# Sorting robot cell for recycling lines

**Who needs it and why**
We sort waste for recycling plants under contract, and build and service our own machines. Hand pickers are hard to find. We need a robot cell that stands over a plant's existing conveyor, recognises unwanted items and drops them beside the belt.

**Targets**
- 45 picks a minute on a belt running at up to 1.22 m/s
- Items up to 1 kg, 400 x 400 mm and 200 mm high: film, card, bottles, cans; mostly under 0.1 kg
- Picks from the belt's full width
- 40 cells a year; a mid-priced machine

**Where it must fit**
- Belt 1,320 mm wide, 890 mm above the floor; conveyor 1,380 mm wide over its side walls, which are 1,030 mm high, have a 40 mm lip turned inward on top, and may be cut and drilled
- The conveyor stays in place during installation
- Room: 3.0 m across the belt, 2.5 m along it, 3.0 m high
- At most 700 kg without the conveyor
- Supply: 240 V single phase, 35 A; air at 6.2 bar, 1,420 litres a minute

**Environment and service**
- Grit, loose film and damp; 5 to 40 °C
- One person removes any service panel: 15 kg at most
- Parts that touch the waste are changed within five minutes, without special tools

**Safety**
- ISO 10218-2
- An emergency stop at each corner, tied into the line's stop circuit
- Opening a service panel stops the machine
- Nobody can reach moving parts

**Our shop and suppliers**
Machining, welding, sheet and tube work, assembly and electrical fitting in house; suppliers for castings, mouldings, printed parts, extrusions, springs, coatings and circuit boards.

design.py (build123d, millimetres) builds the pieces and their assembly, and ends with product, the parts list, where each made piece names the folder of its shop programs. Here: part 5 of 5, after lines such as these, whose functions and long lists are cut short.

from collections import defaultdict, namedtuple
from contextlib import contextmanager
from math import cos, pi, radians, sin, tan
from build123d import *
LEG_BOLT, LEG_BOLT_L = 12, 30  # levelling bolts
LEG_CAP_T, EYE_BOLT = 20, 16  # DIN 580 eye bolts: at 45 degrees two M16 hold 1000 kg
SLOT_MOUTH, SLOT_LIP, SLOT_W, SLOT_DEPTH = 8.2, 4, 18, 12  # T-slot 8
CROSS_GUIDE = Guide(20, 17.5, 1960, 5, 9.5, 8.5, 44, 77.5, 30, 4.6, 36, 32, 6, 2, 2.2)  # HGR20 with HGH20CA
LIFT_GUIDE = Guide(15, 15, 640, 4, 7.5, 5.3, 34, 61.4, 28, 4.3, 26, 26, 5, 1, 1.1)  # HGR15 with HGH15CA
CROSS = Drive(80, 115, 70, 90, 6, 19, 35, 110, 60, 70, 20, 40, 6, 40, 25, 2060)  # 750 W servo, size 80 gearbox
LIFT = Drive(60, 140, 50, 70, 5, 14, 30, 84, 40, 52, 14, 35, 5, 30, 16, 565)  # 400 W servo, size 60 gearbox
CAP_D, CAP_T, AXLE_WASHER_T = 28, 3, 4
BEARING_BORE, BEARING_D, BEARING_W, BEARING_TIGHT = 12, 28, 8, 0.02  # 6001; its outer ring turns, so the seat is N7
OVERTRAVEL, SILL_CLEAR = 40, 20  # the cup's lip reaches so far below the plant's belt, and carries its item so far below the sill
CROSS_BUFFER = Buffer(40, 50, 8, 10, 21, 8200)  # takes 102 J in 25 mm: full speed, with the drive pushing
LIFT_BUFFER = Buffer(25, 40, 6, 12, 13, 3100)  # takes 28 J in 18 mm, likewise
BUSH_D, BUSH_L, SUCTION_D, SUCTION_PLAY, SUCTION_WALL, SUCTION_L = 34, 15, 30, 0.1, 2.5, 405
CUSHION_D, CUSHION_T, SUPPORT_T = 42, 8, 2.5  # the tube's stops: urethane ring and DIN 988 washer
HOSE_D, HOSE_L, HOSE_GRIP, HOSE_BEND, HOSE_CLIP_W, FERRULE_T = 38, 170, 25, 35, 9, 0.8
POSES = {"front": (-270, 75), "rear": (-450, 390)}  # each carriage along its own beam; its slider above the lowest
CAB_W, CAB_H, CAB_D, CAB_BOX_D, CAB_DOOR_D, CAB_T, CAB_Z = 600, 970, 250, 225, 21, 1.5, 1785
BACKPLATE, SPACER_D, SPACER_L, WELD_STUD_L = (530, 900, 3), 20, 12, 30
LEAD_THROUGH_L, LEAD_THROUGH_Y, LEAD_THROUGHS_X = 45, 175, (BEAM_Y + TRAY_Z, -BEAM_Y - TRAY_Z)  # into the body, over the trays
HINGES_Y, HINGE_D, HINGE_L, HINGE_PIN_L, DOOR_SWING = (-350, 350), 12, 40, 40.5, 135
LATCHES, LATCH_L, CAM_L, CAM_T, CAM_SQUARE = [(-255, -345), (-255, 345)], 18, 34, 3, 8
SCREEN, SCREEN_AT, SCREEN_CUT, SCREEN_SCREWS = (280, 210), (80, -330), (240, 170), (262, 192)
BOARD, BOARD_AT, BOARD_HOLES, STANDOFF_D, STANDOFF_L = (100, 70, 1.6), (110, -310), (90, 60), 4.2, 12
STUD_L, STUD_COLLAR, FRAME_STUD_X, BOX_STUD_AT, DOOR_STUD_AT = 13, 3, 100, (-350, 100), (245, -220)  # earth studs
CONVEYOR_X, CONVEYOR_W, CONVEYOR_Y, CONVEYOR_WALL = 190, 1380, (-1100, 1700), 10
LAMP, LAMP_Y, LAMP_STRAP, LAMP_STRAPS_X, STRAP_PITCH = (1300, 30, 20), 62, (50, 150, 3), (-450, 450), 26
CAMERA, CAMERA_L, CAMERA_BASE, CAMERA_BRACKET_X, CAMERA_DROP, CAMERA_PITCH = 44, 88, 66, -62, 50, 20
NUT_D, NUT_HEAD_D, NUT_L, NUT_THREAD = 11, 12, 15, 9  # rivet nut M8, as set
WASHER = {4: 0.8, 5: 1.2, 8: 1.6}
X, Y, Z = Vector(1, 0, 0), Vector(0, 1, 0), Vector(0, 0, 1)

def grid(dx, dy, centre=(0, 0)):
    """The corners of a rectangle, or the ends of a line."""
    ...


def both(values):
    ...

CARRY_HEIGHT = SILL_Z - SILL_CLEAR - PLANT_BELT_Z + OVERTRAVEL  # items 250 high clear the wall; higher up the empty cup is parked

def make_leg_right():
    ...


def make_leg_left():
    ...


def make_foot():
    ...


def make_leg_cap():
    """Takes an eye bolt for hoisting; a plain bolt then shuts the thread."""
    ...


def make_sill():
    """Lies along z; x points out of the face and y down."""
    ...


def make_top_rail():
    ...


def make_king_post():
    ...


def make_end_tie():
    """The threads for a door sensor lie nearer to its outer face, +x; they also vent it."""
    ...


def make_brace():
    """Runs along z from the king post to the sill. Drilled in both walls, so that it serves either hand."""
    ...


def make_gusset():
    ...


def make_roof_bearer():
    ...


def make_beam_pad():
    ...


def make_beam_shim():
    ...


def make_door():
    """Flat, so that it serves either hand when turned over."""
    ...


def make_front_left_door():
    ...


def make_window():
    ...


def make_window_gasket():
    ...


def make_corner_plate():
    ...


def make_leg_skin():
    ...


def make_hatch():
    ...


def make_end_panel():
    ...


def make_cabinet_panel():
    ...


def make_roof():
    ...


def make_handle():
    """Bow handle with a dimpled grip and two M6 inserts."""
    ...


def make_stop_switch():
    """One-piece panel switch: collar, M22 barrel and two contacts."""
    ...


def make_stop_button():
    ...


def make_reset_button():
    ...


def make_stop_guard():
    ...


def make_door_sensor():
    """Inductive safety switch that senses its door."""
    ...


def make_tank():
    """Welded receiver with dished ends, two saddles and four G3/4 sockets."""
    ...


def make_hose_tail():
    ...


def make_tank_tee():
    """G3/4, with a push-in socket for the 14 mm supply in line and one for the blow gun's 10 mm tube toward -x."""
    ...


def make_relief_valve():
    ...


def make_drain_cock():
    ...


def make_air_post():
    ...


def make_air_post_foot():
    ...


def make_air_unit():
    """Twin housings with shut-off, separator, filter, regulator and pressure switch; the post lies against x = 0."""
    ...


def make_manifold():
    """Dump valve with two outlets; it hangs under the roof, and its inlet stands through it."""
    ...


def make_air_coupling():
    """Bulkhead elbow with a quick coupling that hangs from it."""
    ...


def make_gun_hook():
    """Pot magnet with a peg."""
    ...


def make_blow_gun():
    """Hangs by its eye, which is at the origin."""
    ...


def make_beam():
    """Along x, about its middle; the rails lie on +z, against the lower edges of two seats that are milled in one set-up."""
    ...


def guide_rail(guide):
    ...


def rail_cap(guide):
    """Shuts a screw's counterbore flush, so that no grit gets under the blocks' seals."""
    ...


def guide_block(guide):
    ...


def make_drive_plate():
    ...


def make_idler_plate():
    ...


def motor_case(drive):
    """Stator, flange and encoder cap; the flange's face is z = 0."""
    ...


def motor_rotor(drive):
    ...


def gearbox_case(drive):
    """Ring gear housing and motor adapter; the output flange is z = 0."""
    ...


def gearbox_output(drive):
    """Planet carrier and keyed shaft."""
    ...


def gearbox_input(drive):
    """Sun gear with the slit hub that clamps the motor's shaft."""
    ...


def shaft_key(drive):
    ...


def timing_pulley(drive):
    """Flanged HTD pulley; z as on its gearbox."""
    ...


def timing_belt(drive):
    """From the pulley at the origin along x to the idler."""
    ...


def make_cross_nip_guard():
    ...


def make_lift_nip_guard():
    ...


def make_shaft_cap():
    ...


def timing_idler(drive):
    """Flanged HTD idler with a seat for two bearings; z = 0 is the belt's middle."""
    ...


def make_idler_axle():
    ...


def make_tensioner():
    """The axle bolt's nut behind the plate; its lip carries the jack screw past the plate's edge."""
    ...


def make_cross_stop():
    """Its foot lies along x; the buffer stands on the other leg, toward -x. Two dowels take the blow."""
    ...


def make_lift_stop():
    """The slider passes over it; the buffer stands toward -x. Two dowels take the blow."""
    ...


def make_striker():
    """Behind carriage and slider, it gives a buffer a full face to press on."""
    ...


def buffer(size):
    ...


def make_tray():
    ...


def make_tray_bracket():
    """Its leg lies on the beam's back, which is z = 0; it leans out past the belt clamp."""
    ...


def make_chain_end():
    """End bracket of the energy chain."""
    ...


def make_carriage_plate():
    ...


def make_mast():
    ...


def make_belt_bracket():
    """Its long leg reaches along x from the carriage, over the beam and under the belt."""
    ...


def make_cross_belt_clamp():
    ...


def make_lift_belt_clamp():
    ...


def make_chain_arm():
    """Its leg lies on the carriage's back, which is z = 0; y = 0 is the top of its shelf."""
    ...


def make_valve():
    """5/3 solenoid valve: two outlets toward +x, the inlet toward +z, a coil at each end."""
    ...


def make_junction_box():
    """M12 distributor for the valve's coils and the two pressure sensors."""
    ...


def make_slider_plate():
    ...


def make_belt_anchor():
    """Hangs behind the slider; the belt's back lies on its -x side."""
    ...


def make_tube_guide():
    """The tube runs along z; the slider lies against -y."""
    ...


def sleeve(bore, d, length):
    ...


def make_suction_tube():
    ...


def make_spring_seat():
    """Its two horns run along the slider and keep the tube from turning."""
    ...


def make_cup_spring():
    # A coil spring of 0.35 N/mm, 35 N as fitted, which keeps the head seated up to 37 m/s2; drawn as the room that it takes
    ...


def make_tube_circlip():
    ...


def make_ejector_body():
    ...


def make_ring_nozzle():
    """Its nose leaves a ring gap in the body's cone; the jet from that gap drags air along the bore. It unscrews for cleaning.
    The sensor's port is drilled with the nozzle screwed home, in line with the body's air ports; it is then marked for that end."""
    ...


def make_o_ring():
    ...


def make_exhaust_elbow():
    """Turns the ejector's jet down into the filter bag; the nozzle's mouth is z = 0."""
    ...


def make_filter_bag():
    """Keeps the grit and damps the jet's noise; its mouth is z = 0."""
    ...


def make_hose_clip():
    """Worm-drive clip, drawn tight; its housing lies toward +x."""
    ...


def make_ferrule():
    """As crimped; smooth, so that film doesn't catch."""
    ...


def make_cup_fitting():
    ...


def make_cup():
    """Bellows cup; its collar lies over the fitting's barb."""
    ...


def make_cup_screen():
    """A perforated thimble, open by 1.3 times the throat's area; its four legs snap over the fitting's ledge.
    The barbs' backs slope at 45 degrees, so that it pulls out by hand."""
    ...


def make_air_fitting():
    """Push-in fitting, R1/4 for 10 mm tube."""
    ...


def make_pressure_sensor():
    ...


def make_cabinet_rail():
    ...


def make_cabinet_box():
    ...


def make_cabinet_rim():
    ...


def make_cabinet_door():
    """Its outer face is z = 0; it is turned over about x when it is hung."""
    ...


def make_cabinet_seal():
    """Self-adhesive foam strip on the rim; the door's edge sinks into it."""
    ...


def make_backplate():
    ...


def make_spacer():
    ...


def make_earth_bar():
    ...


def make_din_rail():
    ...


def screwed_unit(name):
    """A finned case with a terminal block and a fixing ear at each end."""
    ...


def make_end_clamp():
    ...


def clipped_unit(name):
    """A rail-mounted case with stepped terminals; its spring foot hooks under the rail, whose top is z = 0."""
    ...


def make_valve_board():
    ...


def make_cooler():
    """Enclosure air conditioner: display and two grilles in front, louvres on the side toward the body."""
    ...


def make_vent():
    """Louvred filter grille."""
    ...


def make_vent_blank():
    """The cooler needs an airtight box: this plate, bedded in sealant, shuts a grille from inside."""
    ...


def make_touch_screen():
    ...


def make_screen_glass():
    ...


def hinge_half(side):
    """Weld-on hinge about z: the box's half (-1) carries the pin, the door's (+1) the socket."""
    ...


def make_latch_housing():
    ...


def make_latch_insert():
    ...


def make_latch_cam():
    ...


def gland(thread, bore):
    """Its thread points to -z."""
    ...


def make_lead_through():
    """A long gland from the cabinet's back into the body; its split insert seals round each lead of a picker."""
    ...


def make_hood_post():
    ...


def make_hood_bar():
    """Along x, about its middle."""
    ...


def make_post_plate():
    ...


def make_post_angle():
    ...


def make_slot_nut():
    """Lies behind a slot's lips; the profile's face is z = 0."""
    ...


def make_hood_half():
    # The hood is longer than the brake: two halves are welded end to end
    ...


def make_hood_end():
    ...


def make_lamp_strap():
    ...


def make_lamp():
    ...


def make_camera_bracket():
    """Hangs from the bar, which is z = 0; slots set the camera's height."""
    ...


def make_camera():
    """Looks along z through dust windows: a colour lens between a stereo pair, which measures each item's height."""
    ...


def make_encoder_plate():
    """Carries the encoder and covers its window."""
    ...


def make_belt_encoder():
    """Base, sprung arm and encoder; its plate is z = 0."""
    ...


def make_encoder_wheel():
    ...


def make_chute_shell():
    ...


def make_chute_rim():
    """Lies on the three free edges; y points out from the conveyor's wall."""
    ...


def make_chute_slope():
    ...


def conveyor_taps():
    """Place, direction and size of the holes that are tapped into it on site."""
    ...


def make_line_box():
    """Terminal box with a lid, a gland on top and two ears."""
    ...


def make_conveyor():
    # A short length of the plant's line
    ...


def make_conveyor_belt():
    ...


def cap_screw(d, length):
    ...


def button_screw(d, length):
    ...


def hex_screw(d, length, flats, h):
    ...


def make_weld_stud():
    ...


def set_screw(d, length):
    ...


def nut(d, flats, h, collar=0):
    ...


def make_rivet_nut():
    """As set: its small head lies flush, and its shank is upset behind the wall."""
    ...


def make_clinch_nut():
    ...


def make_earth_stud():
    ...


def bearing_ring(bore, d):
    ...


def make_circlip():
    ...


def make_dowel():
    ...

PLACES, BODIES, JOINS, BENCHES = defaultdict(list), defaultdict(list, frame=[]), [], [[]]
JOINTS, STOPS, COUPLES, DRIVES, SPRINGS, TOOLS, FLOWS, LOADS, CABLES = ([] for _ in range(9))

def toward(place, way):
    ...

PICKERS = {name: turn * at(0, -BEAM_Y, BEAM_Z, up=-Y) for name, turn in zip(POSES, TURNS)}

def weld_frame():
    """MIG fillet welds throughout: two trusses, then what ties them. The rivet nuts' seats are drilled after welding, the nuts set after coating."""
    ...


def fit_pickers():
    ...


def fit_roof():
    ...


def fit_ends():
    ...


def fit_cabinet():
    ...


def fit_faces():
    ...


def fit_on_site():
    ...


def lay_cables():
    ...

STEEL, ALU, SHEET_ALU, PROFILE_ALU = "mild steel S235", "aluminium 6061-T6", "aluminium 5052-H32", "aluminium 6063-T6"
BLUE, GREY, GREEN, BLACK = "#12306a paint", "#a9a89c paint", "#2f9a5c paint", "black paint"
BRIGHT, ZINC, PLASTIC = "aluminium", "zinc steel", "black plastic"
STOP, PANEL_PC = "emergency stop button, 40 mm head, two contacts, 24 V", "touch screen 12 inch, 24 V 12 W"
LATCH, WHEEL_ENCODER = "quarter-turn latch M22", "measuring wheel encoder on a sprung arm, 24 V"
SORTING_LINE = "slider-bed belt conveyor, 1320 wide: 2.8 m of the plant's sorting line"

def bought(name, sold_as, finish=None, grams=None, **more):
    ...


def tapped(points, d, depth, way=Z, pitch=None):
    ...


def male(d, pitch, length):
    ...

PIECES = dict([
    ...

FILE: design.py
    bought("Touch screen", PANEL_PC, PLASTIC, 1200, threads=tapped(grid(*SCREEN_SCREWS), 4, 8)),
    bought("Screen glass", PANEL_PC, "#3a66e0 plastic", 110),
    bought("Cabinet seal", "self-adhesive EPDM foam strip", "black rubber", 120, material="foam"),
    bought("Hinge pin", "weld-on hinge 80, half with a tapped pin", GREY, 50, material=STEEL, threads=tapped([(0, 0, HINGE_PIN_L)], 4, 10, -Z)),
    bought("Hinge socket", "weld-on hinge 80, socket half", GREY, 40, material=STEEL),
    bought("Latch housing", LATCH, BLACK, 35, material="zinc", threads=male(22, 1.5, LATCH_L)),
    bought("Latch insert", LATCH, BLACK, 35, material="zinc", threads=tapped([(0, 0, CAB_BOX_D - CAB_D - CAM_T)], 6, 14)),
    bought("Latch cam", "cam for a quarter-turn latch, square 8", ZINC, 16),
    bought("Conduit gland", "conduit gland M40 x 1.5", PLASTIC, 35, threads=male(40, 1.5, 12)),
    bought("Conduit gland nut", "gland nut M40 x 1.5", PLASTIC, 6, threads=tapped([(0, 0)], 40, 6, pitch=1.5)),
    bought("Cord gland", "cable gland M25 x 1.5 with strain relief", PLASTIC, 18, threads=male(25, 1.5, 12)),
    bought("Cord gland nut", "gland nut M25 x 1.5", PLASTIC, 4, threads=tapped([(0, 0)], 25, 6, pitch=1.5)),
    bought("Lead gland", "cable gland M16 x 1.5 with strain relief", PLASTIC, 8, threads=male(16, 1.5, 12)),
    bought("Lead gland nut", "gland nut M16 x 1.5", PLASTIC, 2, threads=tapped([(0, 0)], 16, 6, pitch=1.5)),
    bought("Lead-through", "multi-cable gland M40 x 1.5 x 45, IP66, with split sealing insert", PLASTIC, 70, threads=male(40, 1.5, LEAD_THROUGH_L)),
    bought("End clamp", "screw end clamp (clip) for a 35 mm rail", "grey plastic", 12, material="PA66"),
    bought("DIN rail", "top-hat rail EN 60715 35 x 7.5", ZINC, 160),
    bought("Standoff", "STANDOFF M3x12"),
    bought("Earth lug", "ring terminal M5 for the earth wire", "copper", 1),
    bought("Earth bar", "protective-earth bar with 11 self-locking terminals to 10 mm2", "brass", 260),
    bought("Servo drive", "servo drive 240 V 750 W, 5 A, 15 A peak, with safe torque off and brake output", PLASTIC, 1500),
    bought("Braking resistor", "braking resistor 50 ohm 200 W with thermal cut-out", BRIGHT, 600),
    bought("Line filter", "line filter 250 V 30 A", ZINC, 900),
    bought("Vision computer", "industrial computer with graphics processor, 24 V 200 W", "dark grey paint", 4200),
    bought("Isolator", "main switch, two poles, 240 V 40 A", "red plastic", 220, material="PC-ABS V0"),
    bought("Breaker", "circuit breaker, two poles, 240 V 20 A", "white plastic", 240, material="PC-ABS V0"),
    bought("Control breaker", "circuit breaker, two poles, 240 V 10 A", "white plastic", 240, material="PC-ABS V0"),
    bought("Contactor", "safety contactor 240 V 25 A, coil 24 V", "grey plastic", 480, material="PC-ABS V0"),
    bought("Safety relay", "two-channel safety relay with monitored reset and delayed contacts, 24 V", "yellow plastic", 300, material="PC-ABS V0"),
    bought("Power supply", "power supply 240 V to 24 V 20 A 480 W", BRIGHT, 1500, material="PC-ABS V0"),
    bought("Terminal strip", "fused terminal strip 24 V 20 A", "grey plastic", 260, material="PC-ABS V0"),
    bought("Motion controller", "EtherCAT motion controller with encoder input and I/O, 24 V 15 W", "dark grey plastic", 600, material="PC-ABS V0"),
    bought("Router", "network router with PoE, 24 V 20 W", "blue plastic", 400, material="PC-ABS V0"),
    bought("LED lamp", "LED light bar 1300, 24 V 40 W", "white paint", 900, material=ALU, threads=tapped([(x, 0) for x in LAMP_STRAPS_X], 5, 9)),
    bought("Camera", "global-shutter colour and stereo depth camera, IP65, PoE 8 W", BLACK, 380, material=ALU, threads=tapped([(-CAMERA / 2, y, 0) for y in both([CAMERA_PITCH / 2])], 4, 7, X)),
    bought("Belt encoder", WHEEL_ENCODER, BRIGHT, 350),
    bought("Encoder wheel", WHEEL_ENCODER, PLASTIC, 70),
    bought("Line box", "terminal box IP66 with cable gland, for the line's stop circuit", "grey paint", 380, material=ALU),
    bought("Post angle", "corner bracket 40 x 40 for slot 8", BRIGHT, 40, material=ALU),
    bought("Slot nut", "T-slot nut M8 for slot 8", ZINC, 13, threads=tapped([(0, 0, -SLOT_LIP)], 8, 7, -Z)),
    bought("Conveyor", SORTING_LINE, GREEN, 160000, material=STEEL, threads=[t for p, way, d in conveyor_taps() for t in tapped([p], d, CONVEYOR_WALL, way)]),
    bought("Conveyor belt", SORTING_LINE, "black rubber", 40000),
    bought("Button screw M4x8", "ISO7380 M4x8", ZINC),
    bought("Button screw M4x10", "ISO7380 M4x10", ZINC),
    bought("Button screw M5x8", "ISO7380 M5x8", ZINC),
    bought("Button screw M5x10", "ISO7380 M5x10", ZINC),
    bought("Button screw M5x16", "ISO7380 M5x16", ZINC),
    bought("Button screw M5x20", "ISO7380 M5x20", ZINC),
    bought("Button screw M6x12", "ISO7380 M6x12", ZINC),
    bought("Button screw M6x16", "ISO7380 M6x16", ZINC),
    bought("Button screw M8x12", "ISO7380 M8x12", ZINC),
    bought("Button screw M8x16", "ISO7380 M8x16", ZINC),
    bought("Button screw M8x20", "ISO7380 M8x20", ZINC),
    bought("Button screw M8x25", "ISO7380 M8x25", ZINC),
    bought("Button screw M8x30", "ISO7380 M8x30", ZINC),
    bought("Cap screw M3x8", "ISO4762 M3x8"),
    bought("Cap screw M3x16", "ISO4762 M3x16"),
    bought("Cap screw M4x14", "ISO4762 M4x14"),
    bought("Cap screw M4x16", "ISO4762 M4x16"),
    bought("Cap screw M4x20", "ISO4762 M4x20"),
    bought("Cap screw M4x25", "ISO4762 M4x25"),
    bought("Cap screw M4x30", "ISO4762 M4x30"),
    bought("Cap screw M4x35", "ISO4762 M4x35"),
    bought("Cap screw M5x10", "ISO4762 M5x10"),
    bought("Cap screw M5x12", "ISO4762 M5x12"),
    bought("Cap screw M5x16", "ISO4762 M5x16"),
    bought("Cap screw M5x20", "ISO4762 M5x20"),
    bought("Cap screw M5x70", "ISO4762 M5x70"),
    bought("Cap screw M6x16", "ISO4762 M6x16"),
    bought("Cap screw M6x20", "ISO4762 M6x20"),
    bought("Cap screw M6x25", "ISO4762 M6x25"),
    bought("Cap screw M8x20", "ISO4762 M8x20"),
    bought("Cap screw M8x50", "ISO4762 M8x50"),
    bought("Hex screw M12x30", "ISO4017 M12x30", ZINC),
    bought("Hex screw M16x30", "hexagon screw ISO 4017 M16 x 30", ZINC, 80, threads=male(EYE_BOLT, 2, LEG_BOLT_L)),
    bought("Set screw M5x8", "ISO4026 M5x8"),
    bought("Set screw M5x10", "ISO4026 M5x10"),
    bought("Jack screw", "ISO4017 M6x30"),
    bought("Axle washer", "hardened washer 8.4 x 16 x 4", "blackened steel", 5),
    bought("Rivet nut", "knurled steel rivet nut M8, small countersunk head", ZINC, 6, material=STEEL, set=True, threads=tapped([(0, 0, -NUT_L)], 8, NUT_THREAD)),
    bought("Clinch nut", "CLINCH M5"),
    bought("Washer M4", "ISO7089 M4"),
    bought("Pane washer", "large washer ISO 7093 M5", ZINC, 1.5),
    bought("Earth stud", "weld-on earth stud M5", "steel", 4, material=STEEL, threads=[{**tapped([(0, 0, STUD_COLLAR)], 5, STUD_L - STUD_COLLAR)[0], "male": True}]),
    bought("Weld stud", "flanged weld stud M8 x 30", "steel", 10, material=STEEL, threads=[{**tapped([(0, 0, STUD_COLLAR)], 8, WELD_STUD_L - STUD_COLLAR)[0], "male": True}]),
    bought("Nut M6", "ISO4032 M6"),
    bought("Nut M12", "ISO4032 M12", ZINC),
    bought("Lock nut M5", "ISO7040 M5"),
    bought("Lock nut M8", "ISO7040 M8"),
    bought("Washer M8", "ISO7089 M8"),
])


TOUCH, PRESS, CARRY, DROP_AT = OVERTRAVEL + 10, OVERTRAVEL - 10, CARRY_HEIGHT, -760


def pose(seconds, **targets):
    """A pressed cup goes along with the belt."""
    move = {}
    for side, (x, rise) in targets.items():
        move[f"{side} cross"] = round(x * toward(PICKERS[side], X).X) - POSES[side][0]
        move[f"{side} lift"] = rise - POSES[side][1]
        move[f"{side} cup"] = max(TOUCH - rise, 0)
        move[f"{side} neck"] = 25 if rise < TOUCH else 0
    return {"move": move, "seconds": seconds}


def placed(name, piece):
    return [place * piece for place in PLACES[name]]


if __name__ == "__main__":
    weld_frame()
    fit_pickers()
    fit_roof()
    fit_ends()
    fit_cabinet()
    fit_faces()
    fit_on_site()
    lay_cables()
    assembly = Compound(children=[
        *placed("Foot", make_foot()),  # Foot
        *placed("Leg right", make_leg_right()),  # Leg right
        *placed("Leg left", make_leg_left()),  # Leg left
        *placed("Leg cap", make_leg_cap()),  # Leg cap
        *placed("Sill", make_sill()),  # Sill
        *placed("Top rail", make_top_rail()),  # Top rail
        *placed("King post", make_king_post()),  # King post
        *placed("Brace", make_brace()),  # Brace
        *placed("Gusset", make_gusset()),  # Gusset
        *placed("End tie", make_end_tie()),  # End tie
        *placed("Beam pad", make_beam_pad()),  # Beam pad
        *placed("Roof bearer", make_roof_bearer()),  # Roof bearer
        *placed("Corner plate", make_corner_plate()),  # Corner plate
        *placed("Door", make_door()),  # Door
        *placed("Front left door", make_front_left_door()),  # Front left door
        *placed("Roof", make_roof()),  # Roof
        *placed("Leg skin", make_leg_skin()),  # Leg skin
        *placed("Hatch", make_hatch()),  # Hatch
        *placed("End panel", make_end_panel()),  # End panel
        *placed("Cabinet panel", make_cabinet_panel()),  # Cabinet panel
        *placed("Hood half", make_hood_half()),  # Hood half
        *placed("Hood end", make_hood_end()),  # Hood end
        *placed("Window", make_window()),  # Window
        *placed("Window gasket", make_window_gasket()),  # Window gasket
        *placed("Air post", make_air_post()),  # Air post
        *placed("Air post foot", make_air_post_foot()),  # Air post foot
        *placed("Beam", make_beam()),  # Beam
        *placed("Tray", make_tray()),  # Tray
        *placed("Mast", make_mast()),  # Mast
        *placed("Hood post", make_hood_post()),  # Hood post
        *placed("Hood bar", make_hood_bar()),  # Hood bar
        *placed("Drive plate", make_drive_plate()),  # Drive plate
        *placed("Idler plate", make_idler_plate()),  # Idler plate
        *placed("Tensioner", make_tensioner()),  # Tensioner
        *placed("Cross stop", make_cross_stop()),  # Cross stop
        *placed("Lift stop", make_lift_stop()),  # Lift stop
        *placed("Striker", make_striker()),  # Striker
        *placed("Carriage plate", make_carriage_plate()),  # Carriage plate
        *placed("Belt bracket", make_belt_bracket()),  # Belt bracket
        *placed("Cross belt clamp", make_cross_belt_clamp()),  # Cross belt clamp
        *placed("Lift belt clamp", make_lift_belt_clamp()),  # Lift belt clamp
        *placed("Slider plate", make_slider_plate()),  # Slider plate
        *placed("Belt anchor", make_belt_anchor()),  # Belt anchor
        *placed("Tube guide", make_tube_guide()),  # Tube guide
        *placed("Ring nozzle", make_ring_nozzle()),  # Ring nozzle
        *placed("Cup fitting", make_cup_fitting()),  # Cup fitting
        *placed("Spacer", make_spacer()),  # Spacer
        *placed("Ejector body", make_ejector_body()),  # Ejector body
        *placed("Suction tube", make_suction_tube()),  # Suction tube
        *placed("Idler axle", make_idler_axle()),  # Idler axle
        *placed("Beam shim", make_beam_shim()),  # Beam shim
        *placed("Shaft cap", make_shaft_cap()),  # Shaft cap
        *placed("Tray bracket", make_tray_bracket()),  # Tray bracket
        *placed("Post plate", make_post_plate()),  # Post plate
        *placed("Encoder plate", make_encoder_plate()),  # Encoder plate

        *placed("Lamp strap", make_lamp_strap()),  # Lamp strap
        *placed("Camera bracket", make_camera_bracket()),  # Camera bracket
        *placed("Chain arm", make_chain_arm()),  # Chain arm
        *placed("Cup spring", make_cup_spring()),  # Cup spring
        *placed("Cup screen", make_cup_screen()),  # Cup screen
        *placed("Exhaust elbow", make_exhaust_elbow()),  # Exhaust elbow
        *placed("Spring seat", make_spring_seat()),  # Spring seat
        *placed("Cross nip guard", make_cross_nip_guard()),  # Cross nip guard
        *placed("Lift nip guard", make_lift_nip_guard()),  # Lift nip guard
        *placed("Cabinet rail", make_cabinet_rail()),  # Cabinet rail
        *placed("Cabinet box", make_cabinet_box()),  # Cabinet box
        *placed("Cabinet rim", make_cabinet_rim()),  # Cabinet rim
        *placed("Cabinet door", make_cabinet_door()),  # Cabinet door
        *placed("Backplate", make_backplate()),  # Backplate
        *placed("Vent blank", make_vent_blank()),  # Vent blank
        *placed("Valve board", make_valve_board()),  # Valve board
        *placed("Chute shell", make_chute_shell()),  # Chute shell
        *placed("Chute slope", make_chute_slope()),  # Chute slope
        *placed("Chute rim", make_chute_rim()),  # Chute rim
        *placed("Cross motor", motor_case(CROSS)),  # Cross motor
        *placed("Cross motor rotor", motor_rotor(CROSS)),  # Cross motor rotor
        *placed("Cross gearbox", gearbox_case(CROSS)),  # Cross gearbox
        *placed("Cross gearbox output", gearbox_output(CROSS)),  # Cross gearbox output
        *placed("Cross gearbox input", gearbox_input(CROSS)),  # Cross gearbox input
        *placed("Cross pulley", timing_pulley(CROSS)),  # Cross pulley
        *placed("Cross idler", timing_idler(CROSS)),  # Cross idler
        *placed("Cross belt", timing_belt(CROSS)),  # Cross belt
        *placed("Cross key", shaft_key(CROSS)),  # Cross key
        *placed("Cross rail", guide_rail(CROSS_GUIDE)),  # Cross rail
        *placed("Cross rail cap", rail_cap(CROSS_GUIDE)),  # Cross rail cap
        *placed("Cross block", guide_block(CROSS_GUIDE)),  # Cross block
        *placed("Cross buffer", buffer(CROSS_BUFFER)),  # Cross buffer
        *placed("Lift motor", motor_case(LIFT)),  # Lift motor
        *placed("Lift motor rotor", motor_rotor(LIFT)),  # Lift motor rotor
        *placed("Lift gearbox", gearbox_case(LIFT)),  # Lift gearbox
        *placed("Lift gearbox output", gearbox_output(LIFT)),  # Lift gearbox output
        *placed("Lift gearbox input", gearbox_input(LIFT)),  # Lift gearbox input
        *placed("Lift pulley", timing_pulley(LIFT)),  # Lift pulley
        *placed("Lift idler", timing_idler(LIFT)),  # Lift idler
        *placed("Lift belt", timing_belt(LIFT)),  # Lift belt
        *placed("Lift key", shaft_key(LIFT)),  # Lift key
        *placed("Lift rail", guide_rail(LIFT_GUIDE)),  # Lift rail
        *placed("Lift rail cap", rail_cap(LIFT_GUIDE)),  # Lift rail cap
        *placed("Lift block", guide_block(LIFT_GUIDE)),  # Lift block
        *placed("Lift buffer", buffer(LIFT_BUFFER)),  # Lift buffer
        *placed("Bearing outer ring", bearing_ring(17.6, BEARING_D)),  # Bearing outer ring
        *placed("Bearing inner ring", bearing_ring(BEARING_BORE, 17.1)),  # Bearing inner ring
        *placed("Circlip", make_circlip()),  # Circlip
        *placed("Dowel", make_dowel()),  # Dowel
        *placed("Chain end", make_chain_end()),  # Chain end
        *placed("Picker valve", make_valve()),  # Picker valve
        *placed("Junction box", make_junction_box()),  # Junction box
        *placed("Bush", sleeve(SUCTION_D + 0.04, BUSH_D + 0.06, BUSH_L)),  # Bush
        *placed("Cushion", sleeve(SUCTION_D - 1, CUSHION_D, CUSHION_T)),  # Cushion
        *placed("Support washer", sleeve(SUCTION_D + 0.1, CUSHION_D, SUPPORT_T)),  # Support washer
        *placed("Tube circlip", make_tube_circlip()),  # Tube circlip
        *placed("O-ring", make_o_ring()),  # O-ring
        *placed("Filter bag", make_filter_bag()),  # Filter bag
        *placed("Hose neck", sleeve(SUCTION_D - 0.4, HOSE_D, HOSE_L)),  # Hose neck
        *placed("Hose clip", make_hose_clip()),  # Hose clip
        *placed("Ferrule", make_ferrule()),  # Ferrule
        *placed("Suction cup", make_cup()),  # Suction cup
        *placed("Air fitting", make_air_fitting()),  # Air fitting
        *placed("Pressure sensor", make_pressure_sensor()),  # Pressure sensor
        *placed("Handle", make_handle()),  # Handle
        *placed("Stop switch", make_stop_switch()),  # Stop switch
        *placed("Stop button", make_stop_button()),  # Stop button
        *placed("Stop guard", make_stop_guard()),  # Stop guard
        *placed("Reset switch", make_stop_switch()),  # Reset switch
        *placed("Reset button", make_reset_button()),  # Reset button
        *placed("Panel nut", nut(22, 27, 5)),  # Panel nut
        *placed("Door sensor", make_door_sensor()),  # Door sensor
        *placed("Air tank", make_tank()),  # Air tank
        *placed("Hose tail", make_hose_tail()),  # Hose tail
        *placed("Tank tee", make_tank_tee()),  # Tank tee
        *placed("Relief valve", make_relief_valve()),  # Relief valve
        *placed("Drain cock", make_drain_cock()),  # Drain cock
        *placed("Air unit", make_air_unit()),  # Air unit
        *placed("Dump valve", make_manifold()),  # Dump valve
        *placed("Air coupling", make_air_coupling()),  # Air coupling
        *placed("Coupling nut", nut(14, 19, 5)),  # Coupling nut
        *placed("Gun hook", make_gun_hook()),  # Gun hook
        *placed("Blow gun", make_blow_gun()),  # Blow gun
        *placed("Cooler", make_cooler()),  # Cooler
        *placed("Vent", make_vent()),  # Vent
        *placed("Touch screen", make_touch_screen()),  # Touch screen
        *placed("Screen glass", make_screen_glass()),  # Screen glass
        *placed("Cabinet seal", make_cabinet_seal()),  # Cabinet seal
        *placed("Hinge pin", hinge_half(-1)),  # Hinge pin
        *placed("Hinge socket", hinge_half(1)),  # Hinge socket
        *placed("Latch housing", make_latch_housing()),  # Latch housing
        *placed("Latch insert", make_latch_insert()),  # Latch insert
        *placed("Latch cam", make_latch_cam()),  # Latch cam
        *placed("Conduit gland", gland(40, 25)),  # Conduit gland
        *placed("Conduit gland nut", nut(40, 46, 6)),  # Conduit gland nut
        *placed("Cord gland", gland(25, 17)),  # Cord gland
        *placed("Cord gland nut", nut(25, 32, 6)),  # Cord gland nut
        *placed("Lead gland", gland(16, 7)),  # Lead gland
        *placed("Lead gland nut", nut(16, 22, 6)),  # Lead gland nut
        *placed("Lead-through", make_lead_through()),  # Lead-through
        *placed("End clamp", make_end_clamp()),  # End clamp
        *placed("DIN rail", make_din_rail()),  # DIN rail
        *placed("Standoff", sleeve(3, STANDOFF_D, STANDOFF_L)),  # Standoff
        *placed("Earth lug", sleeve(5.3, 14, 1)),  # Earth lug
        *placed("Earth bar", make_earth_bar()),  # Earth bar
        *placed("Servo drive", screwed_unit("Servo drive")),  # Servo drive
        *placed("Braking resistor", screwed_unit("Braking resistor")),  # Braking resistor
        *placed("Line filter", screwed_unit("Line filter")),  # Line filter
        *placed("Vision computer", screwed_unit("Vision computer")),  # Vision computer
        *placed("Isolator", clipped_unit("Isolator")),  # Isolator
        *placed("Breaker", clipped_unit("Breaker")),  # Breaker
        *placed("Control breaker", clipped_unit("Control breaker")),  # Control breaker
        *placed("Contactor", clipped_unit("Contactor")),  # Contactor
        *placed("Safety relay", clipped_unit("Safety relay")),  # Safety relay
        *placed("Power supply", clipped_unit("Power supply")),  # Power supply
        *placed("Terminal strip", clipped_unit("Terminal strip")),  # Terminal strip
        *placed("Motion controller", clipped_unit("Motion controller")),  # Motion controller
        *placed("Router", clipped_unit("Router")),  # Router
        *placed("LED lamp", make_lamp()),  # LED lamp
        *placed("Camera", make_camera()),  # Camera
        *placed("Belt encoder", make_belt_encoder()),  # Belt encoder
        *placed("Encoder wheel", make_encoder_wheel()),  # Encoder wheel
        *placed("Line box", make_line_box()),  # Line box
        *placed("Post angle", make_post_angle()),  # Post angle
        *placed("Slot nut", make_slot_nut()),  # Slot nut
        *placed("Conveyor", make_conveyor()),  # Conveyor
        *placed("Conveyor belt", make_conveyor_belt()),  # Conveyor belt
        *placed("Button screw M4x8", button_screw(4, 8)),  # Button screw M4x8
        *placed("Button screw M4x10", button_screw(4, 10)),  # Button screw M4x10
        *placed("Button screw M5x8", button_screw(5, 8)),  # Button screw M5x8
        *placed("Button screw M5x10", button_screw(5, 10)),  # Button screw M5x10
        *placed("Button screw M5x16", button_screw(5, 16)),  # Button screw M5x16
        *placed("Button screw M5x20", button_screw(5, 20)),  # Button screw M5x20
        *placed("Button screw M6x12", button_screw(6, 12)),  # Button screw M6x12
        *placed("Button screw M6x16", button_screw(6, 16)),  # Button screw M6x16
        *placed("Button screw M8x12", button_screw(8, 12)),  # Button screw M8x12
        *placed("Button screw M8x16", button_screw(8, 16)),  # Button screw M8x16
        *placed("Button screw M8x20", button_screw(8, 20)),  # Button screw M8x20
        *placed("Button screw M8x25", button_screw(8, 25)),  # Button screw M8x25
        *placed("Button screw M8x30", button_screw(8, 30)),  # Button screw M8x30
        *placed("Cap screw M3x8", cap_screw(3, 8)),  # Cap screw M3x8
        *placed("Cap screw M3x16", cap_screw(3, 16)),  # Cap screw M3x16
        *placed("Cap screw M4x14", cap_screw(4, 14)),  # Cap screw M4x14
        *placed("Cap screw M4x16", cap_screw(4, 16)),  # Cap screw M4x16
        *placed("Cap screw M4x20", cap_screw(4, 20)),  # Cap screw M4x20
        *placed("Cap screw M4x25", cap_screw(4, 25)),  # Cap screw M4x25
        *placed("Cap screw M4x30", cap_screw(4, 30)),  # Cap screw M4x30
        *placed("Cap screw M4x35", cap_screw(4, 35)),  # Cap screw M4x35
        *placed("Cap screw M5x10", cap_screw(5, 10)),  # Cap screw M5x10
        *placed("Cap screw M5x12", cap_screw(5, 12)),  # Cap screw M5x12
        *placed("Cap screw M5x16", cap_screw(5, 16)),  # Cap screw M5x16
        *placed("Cap screw M5x20", cap_screw(5, 20)),  # Cap screw M5x20
        *placed("Cap screw M5x70", cap_screw(5, 70)),  # Cap screw M5x70
        *placed("Cap screw M6x16", cap_screw(6, 16)),  # Cap screw M6x16
        *placed("Cap screw M6x20", cap_screw(6, 20)),  # Cap screw M6x20
        *placed("Cap screw M6x25", cap_screw(6, 25)),  # Cap screw M6x25
        *placed("Cap screw M8x20", cap_screw(8, 20)),  # Cap screw M8x20
        *placed("Cap screw M8x50", cap_screw(8, 50)),  # Cap screw M8x50
        *placed("Hex screw M12x30", hex_screw(LEG_BOLT, LEG_BOLT_L, 18, 7.5)),  # Hex screw M12x30
        *placed("Hex screw M16x30", hex_screw(EYE_BOLT, LEG_BOLT_L, 24, 10)),  # Hex screw M16x30
        *placed("Set screw M5x8", set_screw(5, 8)),  # Set screw M5x8
        *placed("Set screw M5x10", set_screw(5, 10)),  # Set screw M5x10
        *placed("Jack screw", hex_screw(6, 30, 10, 4)),  # Jack screw
        *placed("Axle washer", sleeve(8.4, 16, AXLE_WASHER_T)),  # Axle washer
        *placed("Rivet nut", make_rivet_nut()),  # Rivet nut
        *placed("Clinch nut", make_clinch_nut()),  # Clinch nut
        *placed("Washer M4", sleeve(4.3, 9, WASHER[4])),  # Washer M4
        *placed("Pane washer", sleeve(5.3, 15, WASHER[5])),  # Pane washer
        *placed("Earth stud", make_earth_stud()),  # Earth stud
        *placed("Weld stud", make_weld_stud()),  # Weld stud
        *placed("Nut M6", nut(6, 10, 5.2)),  # Nut M6
        *placed("Nut M12", nut(LEG_BOLT, 18, 10.8)),  # Nut M12
        *placed("Lock nut M5", nut(5, 8, 4.7, 1.5)),  # Lock nut M5
        *placed("Lock nut M8", nut(8, 13, 6.8, 2.4)),  # Lock nut M8
        *placed("Washer M8", sleeve(8.4, 16, WASHER[8])),  # Washer M8
    ])

    product = {
        "name": "Recycling sorting robot with two suction pickers",
        "yearly": 40,
        "pieces": PIECES,
        "bodies": BODIES,
        "joins": JOINS,
        "joints": JOINTS,
        "stops": STOPS,
        "couples": COUPLES,
        "drives": DRIVES,
        "tools": TOOLS,
        "springs": SPRINGS,
        # Stops and drive plate are screwed to the bare beam, their dowel holes are drilled and reamed H7 through both, and each is marked for its place.
        # The lift stops are dowelled to the bare carriage plate in the same way.
        "tolerances": {"together": [["Beam", "Cross stop"], ["Beam", "Drive plate"], ["Carriage plate", "Lift stop"]]},
        # Rails: 240 V single phase, 35 A at most, from the plant's lockable disconnect through the 40 A isolator. The 20 A breaker feeds
        #   the line filter, two contactors in series and the four drives (2.3 kW rated); the 10 A one feeds cooler and power supply.
        #   24 V, 20 A from the power supply through the fused terminal strip: computer with screen (9 A), lamps (3.3 A),
        #   controller, router, safety relay, brakes and valve board (4 A).
        #   Earth: a bar on the backplate with one terminal for each lead: mains, filter, four drives (and by their leads the motors),
        #   power supply, cooler, and the studs in frame, door and box.
        # Cross motors (5 A, 15 A peak): drives 1 and 3, orange 4 x 1.5 mm2 and a teal encoder lead through the lead-throughs.
        # Lift motors (2.8 A, 8.4 A peak) and their brakes: drives 2 and 4 and their brake outputs, likewise and on through the chains.
        # Picker valves and pressure sensors: valve board J3 and J4, one grey lead through each chain to the junction box.
        # Stop buttons and the fourteen panel sensors: one two-channel grey loop from the safety relay through the roof conduit. The relay
        #   has the controller halt the axes; after 0.3 s it takes the drives' torque off, cuts the brakes' 24 V so that they set,
        #   drops both contactors and opens the dump valve.
        # Reset: only the blue button on the cabinet's door re-arms the relay; picking is then started on the touch screen.
        # The line: a grey cable from the relay to the line box, two channels each way. Either stop circuit stops both robot and belt.
        # Camera: router (PoE). Lamps: terminal strip. Belt encoder: motion controller. All three run along the conveyor's side.
        # Air, 6.2 bar: from the plant into the back of the air unit, then tank, dump valve, a 12 mm hose through each chain, picker valve, two 10 mm tubes to the ejector.
        "cables": CABLES,
        "order": BENCHES[0],
        "stands": False,
        # The underside is open for the picks: the site's guards, on the sills' rivet nuts, must keep arms out of the belt and chute openings.
        "mounted": [*(f"Foot-{k}" for k in range(1, 5)), "Conveyor-1"],
        "show": [{"light": True, "seconds": 0.3},
                 pose(0.3, front=(-270, TOUCH), rear=(650, CARRY)),
                 pose(0.15, front=(-270, PRESS), rear=(650, CARRY)),
                 pose(0.4, front=(-270, CARRY), rear=(650, TOUCH)),
                 pose(0.15, front=(-350, CARRY), rear=(650, PRESS)),
                 pose(0.5, front=(DROP_AT, CARRY), rear=(650, CARRY)),
                 pose(0.9, front=(760, CARRY), rear=(DROP_AT, CARRY)),
                 pose(0.4, front=(760, TOUCH), rear=(DROP_AT, CARRY)),
                 pose(0.15, front=(760, PRESS), rear=(DROP_AT, CARRY)),
                 pose(0.6, front=(760, CARRY), rear=(100, CARRY)),
                 pose(0.9, front=(DROP_AT, CARRY), rear=(100, TOUCH)),
                 pose(0.15, front=(DROP_AT, CARRY), rear=(100, PRESS)),
                 pose(0.4, front=(-270, CARRY), rear=(100, CARRY)),
                 pose(0.6, front=(-270, CARRY), rear=(DROP_AT, CARRY)),
                 pose(0.8, front=POSES["front"], rear=(-POSES["rear"][0], POSES["rear"][1]))],
        "spec": {"grams": 600000 + 200000, "volts": 240, "watts": 3200, "flows": FLOWS, "loads": LOADS},
    }
